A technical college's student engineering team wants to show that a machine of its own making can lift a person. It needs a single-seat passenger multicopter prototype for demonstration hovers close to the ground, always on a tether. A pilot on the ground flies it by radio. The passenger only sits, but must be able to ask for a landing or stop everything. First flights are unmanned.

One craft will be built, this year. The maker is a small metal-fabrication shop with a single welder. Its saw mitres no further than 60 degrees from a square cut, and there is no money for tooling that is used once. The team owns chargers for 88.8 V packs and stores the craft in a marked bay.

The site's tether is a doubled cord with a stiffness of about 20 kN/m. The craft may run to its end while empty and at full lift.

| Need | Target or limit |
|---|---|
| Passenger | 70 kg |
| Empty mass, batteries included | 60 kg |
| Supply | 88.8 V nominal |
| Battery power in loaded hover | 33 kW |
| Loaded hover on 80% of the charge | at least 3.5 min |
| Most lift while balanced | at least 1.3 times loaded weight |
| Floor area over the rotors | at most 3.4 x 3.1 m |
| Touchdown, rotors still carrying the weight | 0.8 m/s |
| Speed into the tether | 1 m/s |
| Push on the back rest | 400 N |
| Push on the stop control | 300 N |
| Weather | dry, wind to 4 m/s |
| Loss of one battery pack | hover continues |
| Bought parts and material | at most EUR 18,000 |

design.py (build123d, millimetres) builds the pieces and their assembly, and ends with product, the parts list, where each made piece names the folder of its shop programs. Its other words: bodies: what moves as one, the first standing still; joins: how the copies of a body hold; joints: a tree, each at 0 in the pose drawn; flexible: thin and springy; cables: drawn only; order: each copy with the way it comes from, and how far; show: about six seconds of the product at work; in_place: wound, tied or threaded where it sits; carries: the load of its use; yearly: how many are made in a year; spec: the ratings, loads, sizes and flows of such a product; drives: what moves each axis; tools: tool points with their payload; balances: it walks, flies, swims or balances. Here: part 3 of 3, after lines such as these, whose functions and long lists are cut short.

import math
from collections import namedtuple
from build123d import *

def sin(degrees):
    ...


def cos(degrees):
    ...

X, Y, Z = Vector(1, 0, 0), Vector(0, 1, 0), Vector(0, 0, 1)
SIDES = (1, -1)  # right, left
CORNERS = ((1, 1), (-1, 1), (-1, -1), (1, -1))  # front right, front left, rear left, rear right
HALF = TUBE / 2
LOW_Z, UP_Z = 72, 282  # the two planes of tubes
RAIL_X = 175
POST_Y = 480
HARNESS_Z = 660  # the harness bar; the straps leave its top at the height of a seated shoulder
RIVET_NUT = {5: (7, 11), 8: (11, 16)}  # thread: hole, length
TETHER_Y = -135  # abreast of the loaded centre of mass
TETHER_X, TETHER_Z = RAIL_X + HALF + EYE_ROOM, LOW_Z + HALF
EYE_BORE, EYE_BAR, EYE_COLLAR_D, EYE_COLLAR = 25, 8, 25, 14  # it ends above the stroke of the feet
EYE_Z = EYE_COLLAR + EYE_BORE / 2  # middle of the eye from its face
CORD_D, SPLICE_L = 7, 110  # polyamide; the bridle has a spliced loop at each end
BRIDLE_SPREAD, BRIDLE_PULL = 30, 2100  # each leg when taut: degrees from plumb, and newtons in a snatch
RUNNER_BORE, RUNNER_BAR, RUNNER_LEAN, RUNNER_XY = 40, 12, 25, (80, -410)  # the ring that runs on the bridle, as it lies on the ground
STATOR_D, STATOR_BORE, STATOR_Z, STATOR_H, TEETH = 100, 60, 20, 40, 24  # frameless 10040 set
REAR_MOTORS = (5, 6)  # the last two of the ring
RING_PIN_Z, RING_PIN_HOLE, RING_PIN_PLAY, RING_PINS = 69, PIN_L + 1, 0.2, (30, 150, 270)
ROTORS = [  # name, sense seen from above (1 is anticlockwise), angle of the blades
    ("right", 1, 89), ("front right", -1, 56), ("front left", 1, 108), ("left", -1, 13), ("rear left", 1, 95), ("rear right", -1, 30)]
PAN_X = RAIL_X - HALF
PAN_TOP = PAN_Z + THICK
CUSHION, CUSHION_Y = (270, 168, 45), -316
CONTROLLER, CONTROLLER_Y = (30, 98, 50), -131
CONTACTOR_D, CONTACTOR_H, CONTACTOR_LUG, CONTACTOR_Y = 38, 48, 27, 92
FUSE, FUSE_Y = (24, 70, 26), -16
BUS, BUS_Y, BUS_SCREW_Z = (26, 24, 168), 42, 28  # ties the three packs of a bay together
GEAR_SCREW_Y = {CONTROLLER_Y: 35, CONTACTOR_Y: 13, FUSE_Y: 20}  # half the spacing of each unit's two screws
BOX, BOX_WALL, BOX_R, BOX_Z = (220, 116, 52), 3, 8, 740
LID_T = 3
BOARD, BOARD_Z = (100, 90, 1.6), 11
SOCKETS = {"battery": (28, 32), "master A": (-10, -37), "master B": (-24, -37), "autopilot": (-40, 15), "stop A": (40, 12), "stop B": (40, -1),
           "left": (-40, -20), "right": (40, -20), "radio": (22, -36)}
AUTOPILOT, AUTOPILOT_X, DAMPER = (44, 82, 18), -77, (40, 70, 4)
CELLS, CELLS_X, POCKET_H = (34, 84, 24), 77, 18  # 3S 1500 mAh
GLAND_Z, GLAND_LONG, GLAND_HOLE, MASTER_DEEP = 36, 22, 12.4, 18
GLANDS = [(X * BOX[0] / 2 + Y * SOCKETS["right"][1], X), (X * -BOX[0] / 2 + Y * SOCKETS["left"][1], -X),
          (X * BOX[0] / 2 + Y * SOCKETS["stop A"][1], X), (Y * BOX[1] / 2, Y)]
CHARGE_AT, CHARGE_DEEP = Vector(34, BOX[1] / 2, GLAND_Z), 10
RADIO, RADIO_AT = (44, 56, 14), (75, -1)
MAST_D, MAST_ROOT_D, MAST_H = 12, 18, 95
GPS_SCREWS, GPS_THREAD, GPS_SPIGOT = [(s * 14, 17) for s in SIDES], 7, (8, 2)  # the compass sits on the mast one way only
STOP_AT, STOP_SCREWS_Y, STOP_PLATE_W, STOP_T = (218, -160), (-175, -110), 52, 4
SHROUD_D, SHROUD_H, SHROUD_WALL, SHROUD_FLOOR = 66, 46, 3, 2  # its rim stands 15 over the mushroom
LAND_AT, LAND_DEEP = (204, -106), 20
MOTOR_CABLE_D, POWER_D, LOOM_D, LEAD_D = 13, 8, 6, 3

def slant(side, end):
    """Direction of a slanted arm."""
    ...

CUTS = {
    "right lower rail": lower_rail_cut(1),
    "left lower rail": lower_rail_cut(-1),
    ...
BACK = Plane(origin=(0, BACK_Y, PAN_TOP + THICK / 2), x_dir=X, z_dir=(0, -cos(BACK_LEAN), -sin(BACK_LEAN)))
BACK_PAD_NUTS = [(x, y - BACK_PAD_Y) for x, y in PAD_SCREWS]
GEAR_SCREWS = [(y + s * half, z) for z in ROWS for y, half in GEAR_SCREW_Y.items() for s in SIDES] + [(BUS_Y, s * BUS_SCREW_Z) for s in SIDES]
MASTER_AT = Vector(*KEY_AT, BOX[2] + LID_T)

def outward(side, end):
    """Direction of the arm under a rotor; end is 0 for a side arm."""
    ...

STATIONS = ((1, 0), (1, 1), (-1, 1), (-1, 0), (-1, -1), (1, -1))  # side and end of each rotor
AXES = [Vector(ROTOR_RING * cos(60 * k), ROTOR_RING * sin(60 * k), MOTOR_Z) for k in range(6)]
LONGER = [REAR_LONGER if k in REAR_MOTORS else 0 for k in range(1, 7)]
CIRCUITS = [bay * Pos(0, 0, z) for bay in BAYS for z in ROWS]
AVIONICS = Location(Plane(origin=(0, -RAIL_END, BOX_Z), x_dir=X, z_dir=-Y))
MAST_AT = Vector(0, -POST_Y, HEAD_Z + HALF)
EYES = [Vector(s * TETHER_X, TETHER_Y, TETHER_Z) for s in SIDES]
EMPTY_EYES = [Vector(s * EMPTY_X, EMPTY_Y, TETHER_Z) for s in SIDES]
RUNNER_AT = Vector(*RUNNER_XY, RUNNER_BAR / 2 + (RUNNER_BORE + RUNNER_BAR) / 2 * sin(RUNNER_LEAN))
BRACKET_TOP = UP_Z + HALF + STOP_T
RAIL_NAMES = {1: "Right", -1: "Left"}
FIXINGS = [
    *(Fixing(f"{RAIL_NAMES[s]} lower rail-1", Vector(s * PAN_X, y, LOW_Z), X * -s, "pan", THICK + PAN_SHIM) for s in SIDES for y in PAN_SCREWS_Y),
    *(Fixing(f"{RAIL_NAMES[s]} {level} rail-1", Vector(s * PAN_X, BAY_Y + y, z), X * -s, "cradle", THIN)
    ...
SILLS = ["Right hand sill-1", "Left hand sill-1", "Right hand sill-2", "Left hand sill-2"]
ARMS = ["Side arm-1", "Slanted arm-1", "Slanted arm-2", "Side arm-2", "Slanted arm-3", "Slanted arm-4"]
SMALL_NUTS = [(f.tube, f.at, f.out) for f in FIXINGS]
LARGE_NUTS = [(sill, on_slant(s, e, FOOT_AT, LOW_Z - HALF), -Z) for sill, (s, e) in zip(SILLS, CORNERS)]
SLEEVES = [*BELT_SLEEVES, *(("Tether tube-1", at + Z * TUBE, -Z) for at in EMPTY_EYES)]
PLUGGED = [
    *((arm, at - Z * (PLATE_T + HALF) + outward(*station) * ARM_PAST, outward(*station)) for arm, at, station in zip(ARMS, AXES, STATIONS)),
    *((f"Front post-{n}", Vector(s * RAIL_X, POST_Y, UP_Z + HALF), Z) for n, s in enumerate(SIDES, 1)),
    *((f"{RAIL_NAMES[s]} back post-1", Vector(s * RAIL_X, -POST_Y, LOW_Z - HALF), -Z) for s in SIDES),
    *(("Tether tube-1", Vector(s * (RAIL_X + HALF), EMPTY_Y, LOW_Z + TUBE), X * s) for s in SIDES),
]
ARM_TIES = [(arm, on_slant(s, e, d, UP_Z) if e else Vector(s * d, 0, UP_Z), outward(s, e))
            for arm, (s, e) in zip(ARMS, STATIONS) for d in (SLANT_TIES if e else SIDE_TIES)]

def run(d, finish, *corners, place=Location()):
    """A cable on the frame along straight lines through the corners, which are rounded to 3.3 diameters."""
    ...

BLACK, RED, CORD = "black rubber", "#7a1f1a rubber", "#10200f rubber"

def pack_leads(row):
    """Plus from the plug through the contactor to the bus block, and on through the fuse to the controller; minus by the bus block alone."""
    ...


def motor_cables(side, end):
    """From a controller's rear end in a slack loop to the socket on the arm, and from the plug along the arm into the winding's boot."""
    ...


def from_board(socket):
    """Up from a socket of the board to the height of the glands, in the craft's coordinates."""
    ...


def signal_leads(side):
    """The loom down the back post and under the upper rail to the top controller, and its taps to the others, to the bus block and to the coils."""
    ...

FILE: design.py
def avionics_leads():
    """What hangs on the lid has a loop of lead, so that the lid can be lifted 80 mm and unplugged"""
    board, case, cells, lid = BOARD_Z + BOARD[2], BOX_WALL + DAMPER[2] + AUTOPILOT[2], BOX_WALL + CELLS[2], BOX[2] + LID_T
    aerial = [(AVIONICS * Pos(p)).position for p in ((AUTOPILOT_X, 36, case), (AUTOPILOT_X, 36, 42), (0, 32, GLAND_Z), (0, 200, GLAND_Z))]
    (cells_x, cells_y), (pilot_x, pilot_y), (radio_x, radio_y) = SOCKETS["battery"], SOCKETS["autopilot"], SOCKETS["radio"]
    key_x, key_y, key_z = MASTER_AT - Z * MASTER_DEEP
    poles = [[(key_x + x, key_y, key_z), (key_x + x, key_y, 27), (key_x + x, y, 27), (SOCKETS[name][0] - 2, y, z), (SOCKETS[name][0] - 2, SOCKETS[name][1], z),
              (*SOCKETS[name], board)] for name, x, y, z in (("master A", 2, 26, 44), ("master B", -2, 16, 38))]
    return [
        run(4, RED, (CELLS_X, cells_y, cells), (CELLS_X, cells_y, 44), (cells_x, cells_y, 44), (cells_x, cells_y, board), place=AVIONICS),
        run(LEAD_D, RED, (CELLS_X + 8, 38, cells), (CELLS_X + 8, 38, GLAND_Z + 1), (CHARGE_AT.X, 38, GLAND_Z), CHARGE_AT - Y * CHARGE_DEEP, place=AVIONICS),
        *(run(LEAD_D, RED, *pole, place=AVIONICS) for pole in poles),
        run(5, BLACK, (pilot_x, pilot_y, board), (pilot_x, pilot_y, 43), (AUTOPILOT_X, pilot_y, 43), (AUTOPILOT_X, pilot_y, case), place=AVIONICS),
        run(LEAD_D, BLACK, (*RADIO_AT, lid), (*RADIO_AT, 44), (48, RADIO_AT[1], 44), (48, 22, 44), (radio_x, 22, 44), (radio_x, radio_y, 44), (radio_x, radio_y, board),
            place=AVIONICS),
        run(4, BLACK, *aerial[:3], (0, aerial[3].Y, MAST_AT.Z + MAST_H)),
    ]


def stop_leads():
    """A lead for each of the stop button's contacts, side by side down the back post and under the rail; their spare cores go on to the land button."""
    post, under, contact_z = PAN_X - LEAD_D, UP_Z - HALF - LEAD_D, 258
    mouth = (AVIONICS * Pos(BOX[0] / 2 - 30, SOCKETS["stop A"][1], GLAND_Z)).position
    way = [mouth, (post - 8, mouth.Y, mouth.Z), (post - 8, mouth.Y - 12, mouth.Z - 32), (post - 10, mouth.Y - 2, HARNESS_Z - 40), (post - 10, -POST_Y + 5, 545),
           (post, -POST_Y + 5, 490), (post, -POST_Y + 5, 254), (post, -440, 254), (RAIL_X + 5, -400, under), (RAIL_X + 5, -260, under),
           (STOP_AT[0], -215, contact_z), (STOP_AT[0], STOP_AT[1] - 15, contact_z)]
    apart = Vector(1.1, 1.1, 1.1)
    return [*(run(LEAD_D, BLACK, *from_board(socket), *(Vector(at) + apart * s for at in way)) for socket, s in zip(("stop A", "stop B"), SIDES)),
            run(LEAD_D, BLACK, (STOP_AT[0], STOP_AT[1] + 15, contact_z), (*LAND_AT, contact_z), (*LAND_AT, BRACKET_TOP - LAND_DEEP))]

def bridle():
    """Taut, it lets the ring run, so that both eyes share the pull"""
    ground, hung, bow = CORD_D / 2 + 0.5, TETHER_Z - EYE_COLLAR - EYE_BORE + CORD_D / 2 + 0.5, TETHER_Y + 3.3 * CORD_D
    throat, through = TETHER_Y - SPLICE_L, RUNNER_AT - Y * CORD_D
    right, left = ([(x, throat, ground), (x, bow, ground), (x, bow, hung), (x, TETHER_Y - EYE_BORE, hung), (x, throat, ground + CORD_D)] for x, _, _ in EYES)
    return run(CORD_D, CORD, *right, through + X * RUNNER_BORE, through - X * RUNNER_BORE, (0, through.Y, ground), (-RAIL_X / 2, through.Y, ground), *left[::-1])


def tether():
    bight, clear, loop = RUNNER_AT + Y * CORD_D, RUNNER_BORE / 2, 3.5 * CORD_D
    path = [(110, -270), (175, -90), (185, 150), (170, 390), (100, 485),
            (-15, 550), (-150, 565), (-232, 650), (-220, 800), (-80, 990), (90, 1045), (200, 975), (330, 840), (500, 822), (640, 890), (740, 1080), (850, 1420), (920, 1720)]
    path = [Vector(x, y, CORD_D / 2 + 0.5) for x, y in path]
    ways = [(b - a).normalized() for a, b in zip([path[0], *path], [*path[1:], path[-1]])]
    strands = [[(bight, X * s), (bight + X * (s * clear), X * s), (bight + Vector(s * (clear + loop), loop), Y),
                *((at + way.cross(Z) * (s * 12), way) for at, way in zip(path, ways))] for s in SIDES]
    return [{"d": CORD_D, "finish": CORD, "through": [["frame", list(at), list(way)] for at, way in strand]} for strand in strands]


# ================================================================ product
def some(name, *numbers):
    return [f"{name}-{n}" for n in numbers]


def group_of(name, k, count):
    """The kth count copies of a piece."""
    return some(name, *range((k - 1) * count + 1, k * count + 1))


def put(copies, way, travel=60):
    return {"put": [copies] if isinstance(copies, str) else copies, "from": list(way), "travel": travel}


def steered(copies, *moves):
    """A step whose way out is several straight moves."""
    return {"put": [copies] if isinstance(copies, str) else copies, "path": [list(move) for move in moves]}


def made(name, material, finish, **more):
    return name, {"folder": name.lower().replace(" ", "_"), "material": material, "finish": finish, **more}


def tapped(d, pitch, start, end):
    return {"male": False, "d": d, "pitch": pitch, "from": list(start), "to": list(end)}


def panel_thread(length):
    return {"male": True, "d": 12, "pitch": 1.5, "from": [0, 0, 0], "to": [0, 0, -length]}


def gear_threads(unit_y):
    return [tapped(4, 0.7, (0, s * GEAR_SCREW_Y[unit_y], 0), (8, s * GEAR_SCREW_Y[unit_y], 0)) for s in SIDES]


def propeller_of(k):
    return f"Anticlockwise propeller-{(k + 1) // 2}" if ROTORS[k - 1][1] > 0 else f"Clockwise propeller-{k // 2}"


def of_motor(k, *names):
    """The kth motor's copies of pieces that come in two lengths."""
    return [f"Rear {name.lower()}-{REAR_MOTORS.index(k) + 1}" if k in REAR_MOTORS else f"{name}-{k}" for name in names]


def turning_copies(k):
    singles = ("Bell", "Shim", "Wave spring", "Circlip", "Retainer", "Retainer screw", "Clamp plate")
    return [*(f"{name}-{k}" for name in singles), *of_motor(k, "Magnet ring", "Shaft"), propeller_of(k), *group_of("Bearing inner ring", k, 2),
            *group_of("Propeller screw", k, 4), *group_of("Ring pin", k, 3)]


def welds():
    """All TIG, in a jig, with 5356 filler; beads are dressed flush where a sheet or a nut lies on them."""
    pairs = [(f"Motor plate-{k}", arm) for k, arm in enumerate(ARMS, 1)]
    pairs += [(f"Belt sleeve-{n}", tube) for n, (tube, _, _) in enumerate(SLEEVES, 1)]
    for n, side in enumerate(SIDES, 1):
        lower, upper, post = (f"{RAIL_NAMES[side]} {part}-1" for part in ("lower rail", "upper rail", "back post"))
        front, middle, arm = f"Front post-{n}", f"Middle post-{n}", f"Side arm-{n}"
        pairs += [(rail, other) for rail in (lower, upper) for other in (post, front)]
        pairs += [(f"Stay-{n}", upper), (f"Stay-{n}", post), ("Harness bar-1", post), (f"Shoulder tube-{n}", post), (f"Shoulder tube-{n}", "Head bar-1"),
                  (front, "Cross tube-1"), (front, "Nose tube-1"), (post, "Cross tube-2"), (post, "Cross tube-3"),
                  ("Tether tube-1", lower), (middle, lower), (middle, arm), (arm, upper), (f"Side brace-{n}", middle), (f"Side brace-{n}", arm)]
    for n, ((side, end), sill) in enumerate(zip(CORNERS, SILLS), 1):
        m, arm = SIDES.index(side) + 1, f"Slanted arm-{n}"
        pairs += [(sill, f"Middle post-{m}"), (sill, "Nose tube-1" if end > 0 else "Cross tube-3"), (f"Slanted brace-{n}", sill), (f"Slanted brace-{n}", arm),
                  (arm, f"Side arm-{m}"), (arm, "Cross tube-1" if end > 0 else "Cross tube-2"), (f"Rim tube-{n}", arm), (f"Rim tube-{n}", f"Side arm-{m}")]
        pairs += [(f"Motor plate-{ARMS.index(tip) + 1}", f"Rim tube-{n}") for tip in (arm, f"Side arm-{m}")]
        if end < 0:
            pairs += [(f"Tether plate-{m}", sill), (f"Tether plate-{m}", f"{RAIL_NAMES[side]} lower rail-1")]
    return [[*pair, "weld"] for pair in pairs]


def motor_joins(k):
    """The stator is bonded, because a press fit would close the seat of the bearing inside it. The outer rings go in with retaining compound
    for 180 C, which holds them when the warm aluminium has lost its interference."""
    base, stator, magnets, shaft = of_motor(k, "Motor base", "Stator", "Magnet ring", "Shaft")
    return [[stator, base, "glue"], [magnets, f"Bell-{k}", "glue"], [shaft, f"Bell-{k}", "press"],
            *([copy, base, "press"] for copy in (f"Stator pin-{k}", *group_of("Bearing outer ring", k, 2))),
            *([pin, f"Bell-{k}", "press"] for pin in group_of("Ring pin", k, 3))]


def wing_steps(m, side):
    """The three arms of a side are welded up on the bench, where the torch reaches all round their roots; then the wing goes on the rails."""
    wing = [{"put": [f"Side arm-{m}"]}, put(f"Middle post-{m}", -Z), put(f"Side brace-{m}", Y)]
    for n, ((s, end), sill) in enumerate(zip(CORNERS, SILLS), 1):
        if s == side:
            wing += [put(sill, -Z), put(f"Slanted arm-{n}", Z), put(f"Slanted brace-{n}", slant(side, end).cross(Z) * (side * end)), put(f"Rim tube-{n}", Z)]
    return [{"group": f"wing {m}", "steps": wing}, put(f"@wing {m}", X * side, 220)]


def frame_steps():
    steps = [{"put": ["Right back post-1"]}, put(["Right lower rail-1", "Right upper rail-1"], Y), put("Front post-1", Y), put("Stay-1", Y + Z),
             put(["Cross tube-2", "Cross tube-3"], -Y), put(["Cross tube-1", "Nose tube-1"], Y), put(["Left back post-1", "Front post-2"], -X, 260),
             put(["Left lower rail-1", "Left upper rail-1"], -X), put("Stay-2", Y + Z), put(some("Shoulder tube", 1, 2), Z), put("Head bar-1", Z),
             put("Harness bar-1", -Y), put("Tether tube-1", Z), *by_way((f"Belt sleeve-{n}", way) for n, (_, _, way) in enumerate(SLEEVES, 1)),
             *(step for m, side in enumerate(SIDES, 1) for step in wing_steps(m, side)), put(some("Motor plate", *range(1, 7)), Z),
             put(some("Tether plate", 1, 2), Z)]
    for name, seats in (("Rivet nut M5", SMALL_NUTS), ("Rivet nut M8", LARGE_NUTS), ("Tube plug", PLUGGED)):
        steps += by_way((f"{name}-{n}", out) for n, (_, _, out) in enumerate(seats, 1))
    return [*steps, put(some("Post plug", 1, 2), -Z, 35)]


def by_way(copies):
    """One step for all (copy, direction) that come from the same side."""
    ways = {}
    for copy, way in copies:
        ways.setdefault(tuple(round(v, 4) + 0.0 for v in way), []).append(copy)
    return [put(names, way, 35) for way, names in ways.items()]


def screw_down(sheet):
    return by_way((f"Sheet screw-{n}", f.out) for n, f in enumerate(FIXINGS, 1) if f.sheet == sheet)


def motor_steps(k):
    (lower_outer, upper_outer), (lower_inner, upper_inner) = group_of("Bearing outer ring", k, 2), group_of("Bearing inner ring", k, 2)
    (base, stator, winding, magnets, shaft), longer = of_motor(k, "Motor base", "Stator", "Winding", "Magnet ring", "Shaft"), LONGER[k - 1]
    rotor = [{"put": [f"Bell-{k}"]}, put(shaft, Z, 90 + longer), put(magnets, -Z, 70 + longer),
             *(put(pin, X.rotate(Axis.Z, ROTORS[k - 1][2] + angle), 15) for pin, angle in zip(group_of("Ring pin", k, 3), RING_PINS))]
    motor = [{"put": [base]}, put(f"Stator pin-{k}", outward(*STATIONS[k - 1]), 40),
             put([lower_outer, lower_inner], -Z, 30), put([upper_outer, upper_inner], Z, 30), put([stator, winding], Z, 80 + longer),
             put(f"Wave spring-{k}", Z, 20), put(f"Shim-{k}", Z, 20), put(f"@rotor {k}", Z, 80 + longer), put(f"Circlip-{k}", -Z, 20),
             put(f"Retainer-{k}", -Z, 20), put(f"Retainer screw-{k}", -Z, 30)]
    return [{"group": f"rotor {k}", "steps": rotor}, {"group": f"motor {k}", "steps": motor}, put(f"@motor {k}", Z), put(group_of("Motor screw", k, 4), -Z),
            put(f"Motor socket-{k}", Z, 20), put(f"Motor plug-{k}", outward(*STATIONS[k - 1]), 20)]


def bay_steps(n, side):
    out = X * side
    bay = [{"put": [f"Cradle-{n}"]}, *(put(group_of(unit, n, 3), out) for unit in ("Speed controller", "Contactor", "Fuse")), put(f"Bus block-{n}", out),
           put(group_of("Gear screw", n, len(GEAR_SCREWS)), -out, 100), put(group_of("Liner", n, 4), -out, 100), put(group_of("Shelf pad", n, 2), -Z, 20)]
    return [put(group_of("Cradle pad", n, 2), Z, 20), {"group": f"bay {n}", "steps": bay}, put(f"@bay {n}", -out, 160)]


def pack_steps(n, side):
    return [put(group_of("Pack", n, 3), X * -side, 90), put(group_of("Separator", n, 2), X * -side, 90), put(f"Knee guard-{n}", X * -side), put(f"Knee pad-{n}", X * -side),
            {"put": group_of("Pack strap", n, 2), "in_place": "threaded"}, put(group_of("Pack plug", n, 3), Y, 30)]


SEAT_STEPS = [
    put("Seat pan-1", -Z), put(some("Pan shim", 1, 2), Z), *screw_down("pan"),
    {"group": "head panel", "steps": [{"put": ["Head panel-1"]}, put(group_of("Clinch nut", 1, 4), Y, 20)]}, put("@head panel", Z, 520), *screw_down("panel"),
    {"group": "back", "steps": [{"put": ["Back rest-1"]}, put("Back pad-1", -BACK.z_dir), put(group_of("Pad washer", 1, 6), BACK.z_dir), put(group_of("Pad screw", 1, 6), BACK.z_dir)]},
    put("@back", Y + Z), *screw_down("back"), put(some("Back rest screw", 1, 2), -Z), steered(some("Back rest nut", 1, 2), Z * 52, -Y * 150),
    {"put": ["Harness-1"], "in_place": "threaded"}, *(steered(f"Belt bolt-{n}", X * (-55 * s), Y * 60, Z * 300) for n, s in enumerate(SIDES, 1)),
    put("Belt nut-1", X, 20), put("Belt nut-2", -X, 20), put("Head pad-1", Y), steered("Seat cushion-1", Z * 22, Y * 200)]
GLAND_WAYS = [(AVIONICS * Pos(out)).position - AVIONICS.position for _, out in GLANDS]
AVIONICS_STEPS = [
    {"group": "box", "steps": [
        {"put": ["Avionics box-1"]}, put(group_of("Insert", 1, 8), -Y), *by_way(zip(group_of("Gland", 1, 4), GLAND_WAYS)),
        *by_way(zip(group_of("Gland nut", 1, 4), (-way for way in GLAND_WAYS))), put("Charge socket-1", Z, 20), put("Socket nut-1", -Z, 20)]},
    put("@box", -Y, 100), put(group_of("Box screw", 1, 4), -Y), put("Arming board-1", -Y), put(group_of("Board screw", 1, 4), -Y),
    put("Damper-1", -Y), put("Autopilot-1", -Y), put("Avionics battery-1", -Y), put("Damper-2", -Y),
    {"group": "lid", "steps": [{"put": ["Avionics lid-1"]}, put("Master switch-1", -Y), put("Switch nut-1", Y), put("Light pipe-1", -Y)]},
    put("@lid", -Y), put(group_of("Lid screw", 1, 4), -Y), put("Radio-1", -Y),
    {"group": "mast", "steps": [{"put": ["Mast-1"]}, put("Satellite receiver-1", Z), put(some("Receiver screw", 1, 2), -Z, 20)]}, put("@mast", Z), *screw_down("mast"),
    {"group": "stop", "steps": [{"put": ["Stop bracket-1"]}, put("Stop shroud-1", Z), put("Stop button-1", Z), put("Stop contact-1", -Z),
                                put("Land button-1", Z), put("Button nut-1", -Z)]},
    put("@stop", Z, 70), *screw_down("stop")]

BARE, ANODISED, POWDER = "#e6e8ea aluminium", "black anodised aluminium", "#17191a paint"
ALLOY, SHEET = "aluminium 6061-T6", "aluminium 5052-H32"
MOTOR_SET = "frameless outer-rotor motor 10040, 24 slots, 28 poles, 4 turns, 88 rpm/V, 110 V, 96 A rms rated, 137 A rms peak"
REAR_MOTOR_SET = "frameless outer-rotor motor 10050, 24 slots, 28 poles, 6 and 7 turns, 87 rpm/V, 110 V, 118 A rms rated, 137 A rms peak"
STOP_UNIT = "emergency stop button 22 mm, latching, normally closed, 24 V 10 A"
TURNS_A_MINUTE = 5500
FULL_THRUST = 380  # newtons a rotor: 1.7 times its share of 139 kg

product = {
    "name": "Single-seat hexacopter prototype",
    "yearly": 1,
    "balances": True,
    "pieces": dict([
        *(made(name.capitalize(), ALLOY, POWDER if name == "harness bar" else BARE) for name in CUTS),
        made("Motor plate", ALLOY, BARE), made("Tether plate", ALLOY, BARE), made("Belt sleeve", ALLOY, BARE), made("Foot", "PA12", "black plastic"),
        made("Motor base", ALLOY, ANODISED), made("Bell", ALLOY, ANODISED), made("Clamp plate", SHEET, ANODISED),
        made("Shaft", "alloy steel 42CrMo4", "blackened steel"),
        made("Rear motor base", ALLOY, ANODISED), made("Rear shaft", "alloy steel 42CrMo4", "blackened steel"),
        made("Seat pan", SHEET, POWDER), made("Pan shim", SHEET, BARE), made("Back rest", SHEET, "#8f9692 paint"), made("Head panel", SHEET, "#3f434c paint"),
        made("Cradle", SHEET, POWDER), made("Knee guard", SHEET, BARE), made("Belly plate", SHEET, POWDER), made("Stop bracket", SHEET, POWDER),
        made("Separator", "foam", "black foam"), made("Liner", "foam", "black foam"), made("Damper", "foam", "black foam"),
        made("Knee pad", "foam", "black foam"), made("Shelf pad", "foam", "black foam"), made("Cradle pad", "rubber", "black rubber"),
        made("Avionics box", "ASA", "#22262b plastic"), made("Avionics lid", "ASA", "#454f59 plastic"), made("Arming board", "FR4", "green"),
        made("Mast", "PA12", "#dcdedf plastic"), made("Stop shroud", "ASA", "#22262b plastic"),
        ("Foot buffer", {"bought": "hollow rubber spring 100 x 47, natural rubber on a steel plate, 1.4 kN at 30 mm", "material": "rubber", "finish": "black rubber", "grams": 240}),
        ("Stator", {"bought": MOTOR_SET, "material": "electrical steel M270-35A", "finish": "#3d5a45 paint", "grams": 950}),
        ("Winding", {"bought": MOTOR_SET, "material": "copper", "finish": "copper", "grams": 450}),
        ("Magnet ring", {"bought": "magnet rotor for the frameless motor 10040, 28 poles", "material": "steel", "finish": "#17191a paint", "grams": 630}),
        ("Rear stator", {"bought": REAR_MOTOR_SET, "material": "electrical steel M270-35A", "finish": "#3d5a45 paint", "grams": 1190}),
        ("Rear winding", {"bought": REAR_MOTOR_SET, "material": "copper", "finish": "copper", "grams": 530}),
        ("Rear magnet ring", {"bought": "magnet rotor for the frameless motor 10050, 28 poles", "material": "steel", "finish": "#17191a paint", "grams": 765}),
        ("Wave spring", {"bought": "crest-to-crest wave spring 12.5 x 17, free height 6, 50 N at 3", "material": "spring steel", "finish": "steel", "grams": 1}),
        ("Circlip", {"bought": "circlip DIN 471 12 x 1", "material": "spring steel", "finish": "blackened steel", "flexible": True}),
        ("Retainer", {"bought": "thick washer DIN 7349 6.4 x 17 x 3", "material": "steel", "finish": "zinc steel"}),
        ("Motor socket", {"bought": "motor connector, socket, 3 poles, keyed and latching, 150 A", "finish": "black plastic", "grams": 25}),
        ("Motor plug", {"bought": "motor connector, plug, 3 poles, keyed and latching, 150 A", "finish": "black plastic", "grams": 25}),
        *((name, {"bought": "spring pin ISO 8752 2 x 8", "material": "spring steel", "finish": "blackened steel"}) for name in ("Stator pin", "Ring pin")),
        ("Bearing inner ring", {"bought": "BEARING 6001"}),
        ("Bearing outer ring", {"bought": "BEARING 6001"}),
        ("Shim", {"bought": "shim ring DIN 988 12 x 18 x 1", "material": "steel", "finish": "steel", "grams": 1}),
        ("Anticlockwise propeller", {"bought": "carbon propeller 34 x 11.5 inch, anticlockwise, 5500 rpm", "material": "carbon fibre", "finish": "#151515 plastic", "grams": 260}),
        ("Clockwise propeller", {"bought": "carbon propeller 34 x 11.5 inch, clockwise, 5500 rpm", "material": "carbon fibre", "finish": "#151515 plastic", "grams": 260}),
        ("Pack", {"bought": "lithium-polymer pack 24S 88.8 V 5.6 Ah 30C with protection, balancer and thermistor", "finish": "#23272b plastic", "grams": 3100}),
        ("Pack plug", {"bought": "anti-spark plug QS8, 2 poles, keyed, 150 A", "finish": "black plastic", "grams": 35}),
        ("Fuse", {"bought": "bolt-in fuse 150 A 125 V DC in a covered holder", "finish": "#e4e6e4 plastic", "grams": 75, "threads": gear_threads(FUSE_Y)}),
        ("Contactor", {"bought": "sealed DC contactor 120 V 200 A with timed precharge, coil 12 V 2 W", "finish": "#d5d8d6 plastic", "grams": 190, "threads": gear_threads(CONTACTOR_Y)}),
        ("Bus block", {"bought": "covered bus bars 125 V 450 A, 2 x 6 studs, with a fused and isolated converter to 12 V 3 A", "finish": "black plastic", "grams": 300,
                       "threads": [tapped(4, 0.7, (0, 0, s * BUS_SCREW_Z), (8, 0, s * BUS_SCREW_Z)) for s in SIDES]}),
        ("Speed controller", {"bought": "sensorless brushless speed controller 120 V 200 A, fan-cooled, with speed limit, isolated throttle input and telemetry",
                              "material": "aluminium", "finish": "#b8bcbf aluminium", "grams": 340, "threads": gear_threads(CONTROLLER_Y)}),
        ("Pack strap", {"bought": "hook-and-loop strap 25 x 600", "material": "fabric", "finish": "black fabric", "grams": 20}),
        ("Seat cushion", {"bought": "seat cushion, foam in a sewn cover, with hook-and-loop backing", "material": "foam", "finish": "black fabric", "grams": 180}),
        ("Back pad", {"bought": "upholstered back pad on a board with six M5 T-nuts", "material": "foam", "finish": "#2a2c30 fabric", "grams": 260,
                      "threads": [tapped(5, 0.8, (x, y, 0), (x, y, 12)) for x, y in BACK_PAD_NUTS]}),
        ("Head pad", {"bought": "head pad, foam in a sewn cover, self-adhesive", "material": "foam", "finish": "#2a2c30 fabric", "grams": 90}),
        ("Harness", {"bought": "four-point harness 45 mm with rotary buckle, bolt-on lap belt and wrap-round shoulder straps", "material": "fabric", "finish": "black fabric", "grams": 750}),
        ("Autopilot", {"bought": "flight controller with gyroscopes, accelerometers and barometer, 2 x 5 V 2 W", "finish": "#2a2a2a plastic", "grams": 60}),
        ("Avionics battery", {"bought": "lithium-polymer pack 3S 11.1 V 1.5 Ah with protection and thermistor", "finish": "#2b4d8f plastic", "grams": 130}),
        ("Radio", {"bought": "radio receiver 2.4 GHz with telemetry link and two cut-off outputs, 5 V 0.5 W", "finish": "white plastic", "grams": 30}),
        ("Satellite receiver", {"bought": "satellite receiver with compass, 5 V 0.3 W", "finish": "black plastic", "grams": 35,
                                "threads": [tapped(3, 0.5, (x, y, 0), (x, y, GPS_THREAD)) for x, y in GPS_SCREWS]}),
        ("Master switch", {"bought": "key switch 12 mm, two poles, 24 V 3 A", "finish": "chrome", "grams": 15, "threads": [panel_thread(12)]}),
        ("Charge socket", {"bought": "panel socket 12 mm with cap, 6 poles, 30 V 2 A", "finish": "chrome", "grams": 12, "threads": [panel_thread(CHARGE_DEEP)]}),
        ("Land button", {"bought": "push button 12 mm with warning lamp, normally open, 5 V 0.1 W", "finish": "chrome", "grams": 10, "threads": [panel_thread(13)]}),
        ("Light pipe", {"bought": "light pipe 5 x 40 with head", "material": "PC", "finish": "clear", "grams": 1}),
        *((name, {"bought": "ISO4035 M12x1.5"}) for name in ("Switch nut", "Socket nut", "Button nut", "Gland nut")),
        ("Stop button", {"bought": STOP_UNIT, "finish": "red plastic", "grams": 25, "threads": [{"male": True, "d": 22, "pitch": 1, "from": [0, 0, 0], "to": [0, 0, -12]}]}),
        ("Stop contact", {"bought": "contact block for the stop button, two contacts, normally closed, 24 V 10 A", "finish": "black plastic", "grams": 40,
                          "threads": [tapped(22, 1, (0, 0, -STOP_T - SHROUD_FLOOR), (0, 0, -14))]}),
        ("Gland", {"bought": "GLAND M12", "finish": "black plastic"}),
        ("Insert", {"bought": "INSERT M3x6"}),
        ("Clinch nut", {"bought": "CLINCH M4"}),
        *((f"Rivet nut M{d}", {"bought": f"blind rivet nut M{d}, knurled, flush head", "material": "steel", "finish": "zinc steel",
                               "threads": [tapped(d, pitch, (0, 0, 0), (0, 0, -RIVET_NUT[d][1]))]}) for d, pitch in ((5, 0.8), (8, 1.25))),
        ("Tube plug", {"bought": "ribbed plug for square tube 30 x 30 x 2", "material": "LDPE", "finish": "black plastic", "grams": 4}),
        ("Post plug", {"bought": "ribbed plug for rectangular tube 40 x 30 x 2", "material": "LDPE", "finish": "black plastic", "grams": 5}),
        ("Tether eye", {"bought": "swivel eye nut M8, working load 3 kN in any direction", "material": "steel", "finish": "blackened steel",
                        "threads": [tapped(8, 1.25, (0, 0, 0), (0, 0, EYE_COLLAR))]}),
        ("Tether washer", {"bought": "thick washer DIN 7349 8.4 x 21 x 4", "material": "steel", "finish": "zinc steel"}),
        ("Tether ring", {"bought": "forged rigging ring 40 x 12, breaking load 30 kN", "material": "aluminium", "finish": ANODISED}),
        *((name, {"bought": "cable tie 4.8 x 200", "material": "PA6", "finish": "white plastic", "grams": 1, "flexible": True}) for name in ("Arm tie", "Plug tie")),
        ("Rail tie", {"bought": "cable tie 4.8 x 160", "material": "PA6", "finish": "white plastic", "grams": 1, "flexible": True}),
        ("Post band", {"bought": "hook-and-loop strap 20 x 200", "material": "fabric", "finish": "black fabric", "grams": 5}),
        ("Pad washer", {"bought": "nylon mudguard washer 5.3 x 25 x 1.5", "material": "PA6", "finish": "white plastic", "grams": 1}),
        # Screws that end in metal without a nylon-insert nut go in with thread locker; the retainer screws with the strong kind.
        # Retainer and propeller screws take 6 N m, short tether bolts 20; belt bolts and long tether bolts only 10 N m, because welding softens their sleeves.
        *((name, {"bought": size}) for name, size in (
            ("Sheet screw", "ISO7380 M5x12"), ("Pad screw", "ISO7380 M5x12"), ("Back rest screw", "ISO7380 M5x16"), ("Back rest nut", "ISO7040 M5"),
            ("Foot bolt", "ISO7380 M8x30"), ("Foot washer", "ISO7089 M8"), ("Motor screw", "ISO4762 M5x12"), ("Propeller screw", "ISO4762 M5x30"),
            ("Retainer screw", "ISO7380 M6x16"), ("Belt bolt", "ISO4017 M8x50"), ("Belt nut", "ISO7040 M8"), ("Tether bolt", "ISO7380 M8x20"), ("Long tether bolt", "ISO7380 M8x45"),
            ("Gear screw", "ISO7380 M4x8"), ("Box screw", "ISO7380 M4x8"), ("Board screw", "ISO7380 M3x8"), ("Lid screw", "ISO7380 M3x8"),
            ("Receiver screw", "ISO7380 M3x8"))),
    ]),
    "bodies": {"frame": ["Right lower rail-1"], **{f"{name} rotor": turning_copies(k) for k, (name, _, _) in enumerate(ROTORS, 1)}},
    "joins": [
        *welds(),
        # A rivet nut is upset behind the tube's wall
        *([f"Rivet nut M5-{n}", tube, "crimp"] for n, (tube, _, _) in enumerate(SMALL_NUTS, 1)),
        *([f"Rivet nut M8-{n}", tube, "crimp"] for n, (tube, _, _) in enumerate(LARGE_NUTS, 1)),
        *([f"Tube plug-{n}", tube, "press"] for n, (tube, _, _) in enumerate(PLUGGED, 1)),
        *([f"Post plug-{n}", f"Middle post-{n}", "press"] for n in (1, 2)),
        *(join for k in range(1, 7) for join in motor_joins(k)),
        # The plugs of packs and motors hold by their sprung contacts, and pull off by hand
        *([f"{plug}-{k}", f"{socket}-{k}", "press"] for plug, socket in (("Pack plug", "Pack"), ("Motor plug", "Motor socket")) for k in range(1, 7)),
        # The straps and post bands close by hook and loop, and the cable ties by their ratchets
        *([copy, f"Cradle-{n}", how] for n in (1, 2) for name, count, how in (("Liner", 4, "glue"), ("Shelf pad", 2, "glue"), ("Pack strap", 2, "tie")) for copy in group_of(name, n, count)),
        *([strap, f"Knee guard-{n}", "tie"] for n in (1, 2) for strap in group_of("Pack strap", n, 2)),
        *([f"Separator-{n}", f"Pack-{k}", "glue"] for n, k in enumerate((1, 2, 4, 5), 1)),
        *([f"Knee pad-{n}", f"Knee guard-{n}", "glue"] for n in (1, 2)),
        *([copy, f"{RAIL_NAMES[s]} lower rail-1", "glue"] for n, s in enumerate(SIDES, 1) for copy in group_of("Cradle pad", n, 2)),
        *([f"Plug tie-{k}", held, "tie"] for k, arm in enumerate(ARMS, 1) for held in (arm, f"Motor socket-{k}")),
        *([f"Arm tie-{n}", arm, "tie"] for n, (arm, _, _) in enumerate(ARM_TIES, 1)),
        *([copy, f"{RAIL_NAMES[s]} upper rail-1", "tie"] for n, s in enumerate(SIDES, 1) for copy in group_of("Rail tie", n, 2)),
        *([f"Post band-{n}", f"{RAIL_NAMES[s]} back post-1", "tie"] for n, s in enumerate(SIDES, 1)),
        # The knurled inserts are melted in
        *([copy, "Avionics box-1", "press"] for copy in group_of("Insert", 1, 8)),
        *([copy, "Head panel-1", "press"] for copy in group_of("Clinch nut", 1, 4)),
        ["Seat cushion-1", "Seat pan-1", "glue"],  # hook and loop on a self-adhesive strip, so that it lifts out
        ["Head pad-1", "Head panel-1", "glue"], ["Damper-1", "Avionics box-1", "glue"], ["Light pipe-1", "Avionics lid-1", "glue"],
        ["Autopilot-1", "Damper-1", "glue"], ["Damper-2", "Avionics battery-1", "glue"], ["Radio-1", "Avionics lid-1", "glue"],
    ],
    "joints": [{"name": name, "type": "hinge", "on": "frame", "moves": f"{name} rotor", "at": list(at + Z * STATOR_Z), "axis": [0, 0, sense]}
               for (name, sense, _), at in zip(ROTORS, AXES)],
    # The short motors give 13 N m at 96 A rms, the rear ones 16 N m at 118 A. The controllers stop at 137 A and 5500 rpm, where 18 N m lift 380 N.
    "drives": [{"joint": name, "by": of_motor(k, "Stator", "Magnet ring"), "rated": 16 if k in REAR_MOTORS else 13, "peak": 18,
                "speed": TURNS_A_MINUTE * 6, "brake": False} for k, (name, _, _) in enumerate(ROTORS, 1)],
    # The seat takes hips of 310 mm at most. The whole load is put on the cushion, the worst case for the rear rotors: stretched legs bring it 140 mm forward.
    "tools": [{"on": "Seat pan-1", "at": [0, CUSHION_Y, PAN_TOP], "payload_kg": 70}],
    "carries": [{"on": ["Seat pan-1"], "newtons": 700}],
    # Rails
    #   88.8 V (100.8 V full), one bus in each bay: three packs, each by its own plug and contactor, feed three speed controllers, each by its own
    #   150 A fuse; 16 mm2 leads. A controller takes 63 A in hover, a rear one 84 A, and 140 A at its peak. If a pack drops out, the other two carry its share.
    #   12 V A, 1.3 A: avionics battery, 3 A fuse, one pole of the master switch. It is charged through the socket on top of the box.
    #   12 V B, 1.3 A: the converters of both bus blocks, by the looms and a diode each, 3 A fuse, the other pole of the master switch.
    #   5 V, 2 x 1 A: a converter on each 12 V rail, one for each inlet of the autopilot; the radio hangs on both, by diodes and a fuse.
    # Loads
    #   Each motor: its own speed controller, by a sleeved cable of 3 x 10 mm2 with a connector on the arm. Sensorless, so no encoder; no brake.
    #   Each speed controller: throttle from the autopilot, through the arming board and its side's loom; current and voltage come back the same way.
    #   It feeds its own two fans, runs with 25 degrees of timing advance, and limits the rotor to the propeller's 5500 rpm.
    #   Six contactor coils, 1 A in all, each on its own 0.5 A fuse: from either 12 V rail, through that rail's own contact of the stop button and its
    #   own self-holding transistor. A start pulse from the autopilot sets both; after that no signal is needed to stay on.
    #   The stop button, the master switch or both of the radio's cut-off outputs drop all six contactors, which stay open until the next start pulse.
    #   The autopilot reads both 12 V rails and both latches. If one fails, the packs run low or the radio link is lost, it lights the land button and lands.
    #   Land button: by the stop button's leads to the autopilot; the passenger can order a landing with it.
    #   Satellite receiver and compass: one cable from the autopilot. Radio: one cable from the arming board.
    "cables": [
        *(lead for row in CIRCUITS for lead in pack_leads(row)),
        *(cable for station in STATIONS for cable in motor_cables(*station)),
        *(lead for side in SIDES for lead in signal_leads(side)),
        *avionics_leads(),
        *stop_leads(),
        bridle(),
        *tether(),
    ],
    "order": [
        *frame_steps(),
        put(group_of("Foot", 1, 4), -Z), put(group_of("Foot buffer", 1, 4), -Z), put(group_of("Foot washer", 1, 4), -Z), put(group_of("Foot bolt", 1, 4), -Z, 80),
        put(some("Belly plate", 1, 2), -Z), *screw_down("belly"),
        put(some("Tether washer", 1, 2, 3, 4), Z, 20), put([*some("Tether bolt", 1, 2), *some("Long tether bolt", 1, 2)], Z), put(some("Tether eye", 1, 2, 3, 4), -Z),
        *(step for n, side in enumerate(SIDES, 1) for step in bay_steps(n, side)), *screw_down("cradle"),
        *(step for k in range(1, 7) for step in motor_steps(k)),
        *SEAT_STEPS,
        *AVIONICS_STEPS,
        {"put": [*group_of("Arm tie", 1, len(ARM_TIES)), *group_of("Plug tie", 1, 6), *group_of("Rail tie", 1, 4), *group_of("Post band", 1, 2)], "in_place": "tied"},
        *(step for n, side in enumerate(SIDES, 1) for step in pack_steps(n, side)),
        put([propeller_of(k) for k in range(1, 7)], Z), put(group_of("Clamp plate", 1, 6), Z), put(group_of("Propeller screw", 1, 24), Z),
        put("Tether ring-1", -Z),
    ],
    "show": [
        {"move": {name: 360 for name, sense, _ in ROTORS if sense > 0}, "seconds": 1.2},
        {"move": {name: 360 for name, sense, _ in ROTORS if sense < 0}, "seconds": 1.2},
        {"move": {name: 2520 for name, _, _ in ROTORS}, "seconds": 4, "steady": True},
    ],
    "spec": {
        "grams": 60000,
        "volts": 88.8,
        "watts": 33000,
        "loads": [{"on": "Back rest-1", "newtons": 400, "way": [0, -1, 0]}, {"on": "Stop button-1", "newtons": 300, "way": [0, 0, -1]},
                  *({"on": f"Motor plate-{k}", "newtons": FULL_THRUST, "way": [0, 0, 1], "at": list(at)} for k, at in enumerate(AXES, 1)),
                  *({"on": f"Tether eye-{n}", "newtons": BRIDLE_PULL, "way": [-s * sin(BRIDLE_SPREAD), 0, -cos(BRIDLE_SPREAD)],
                     "at": list(at - Z * EYE_Z)} for n, (s, at) in enumerate(zip(SIDES * 2, [*EYES, *EMPTY_EYES]), 1))],
    },
}
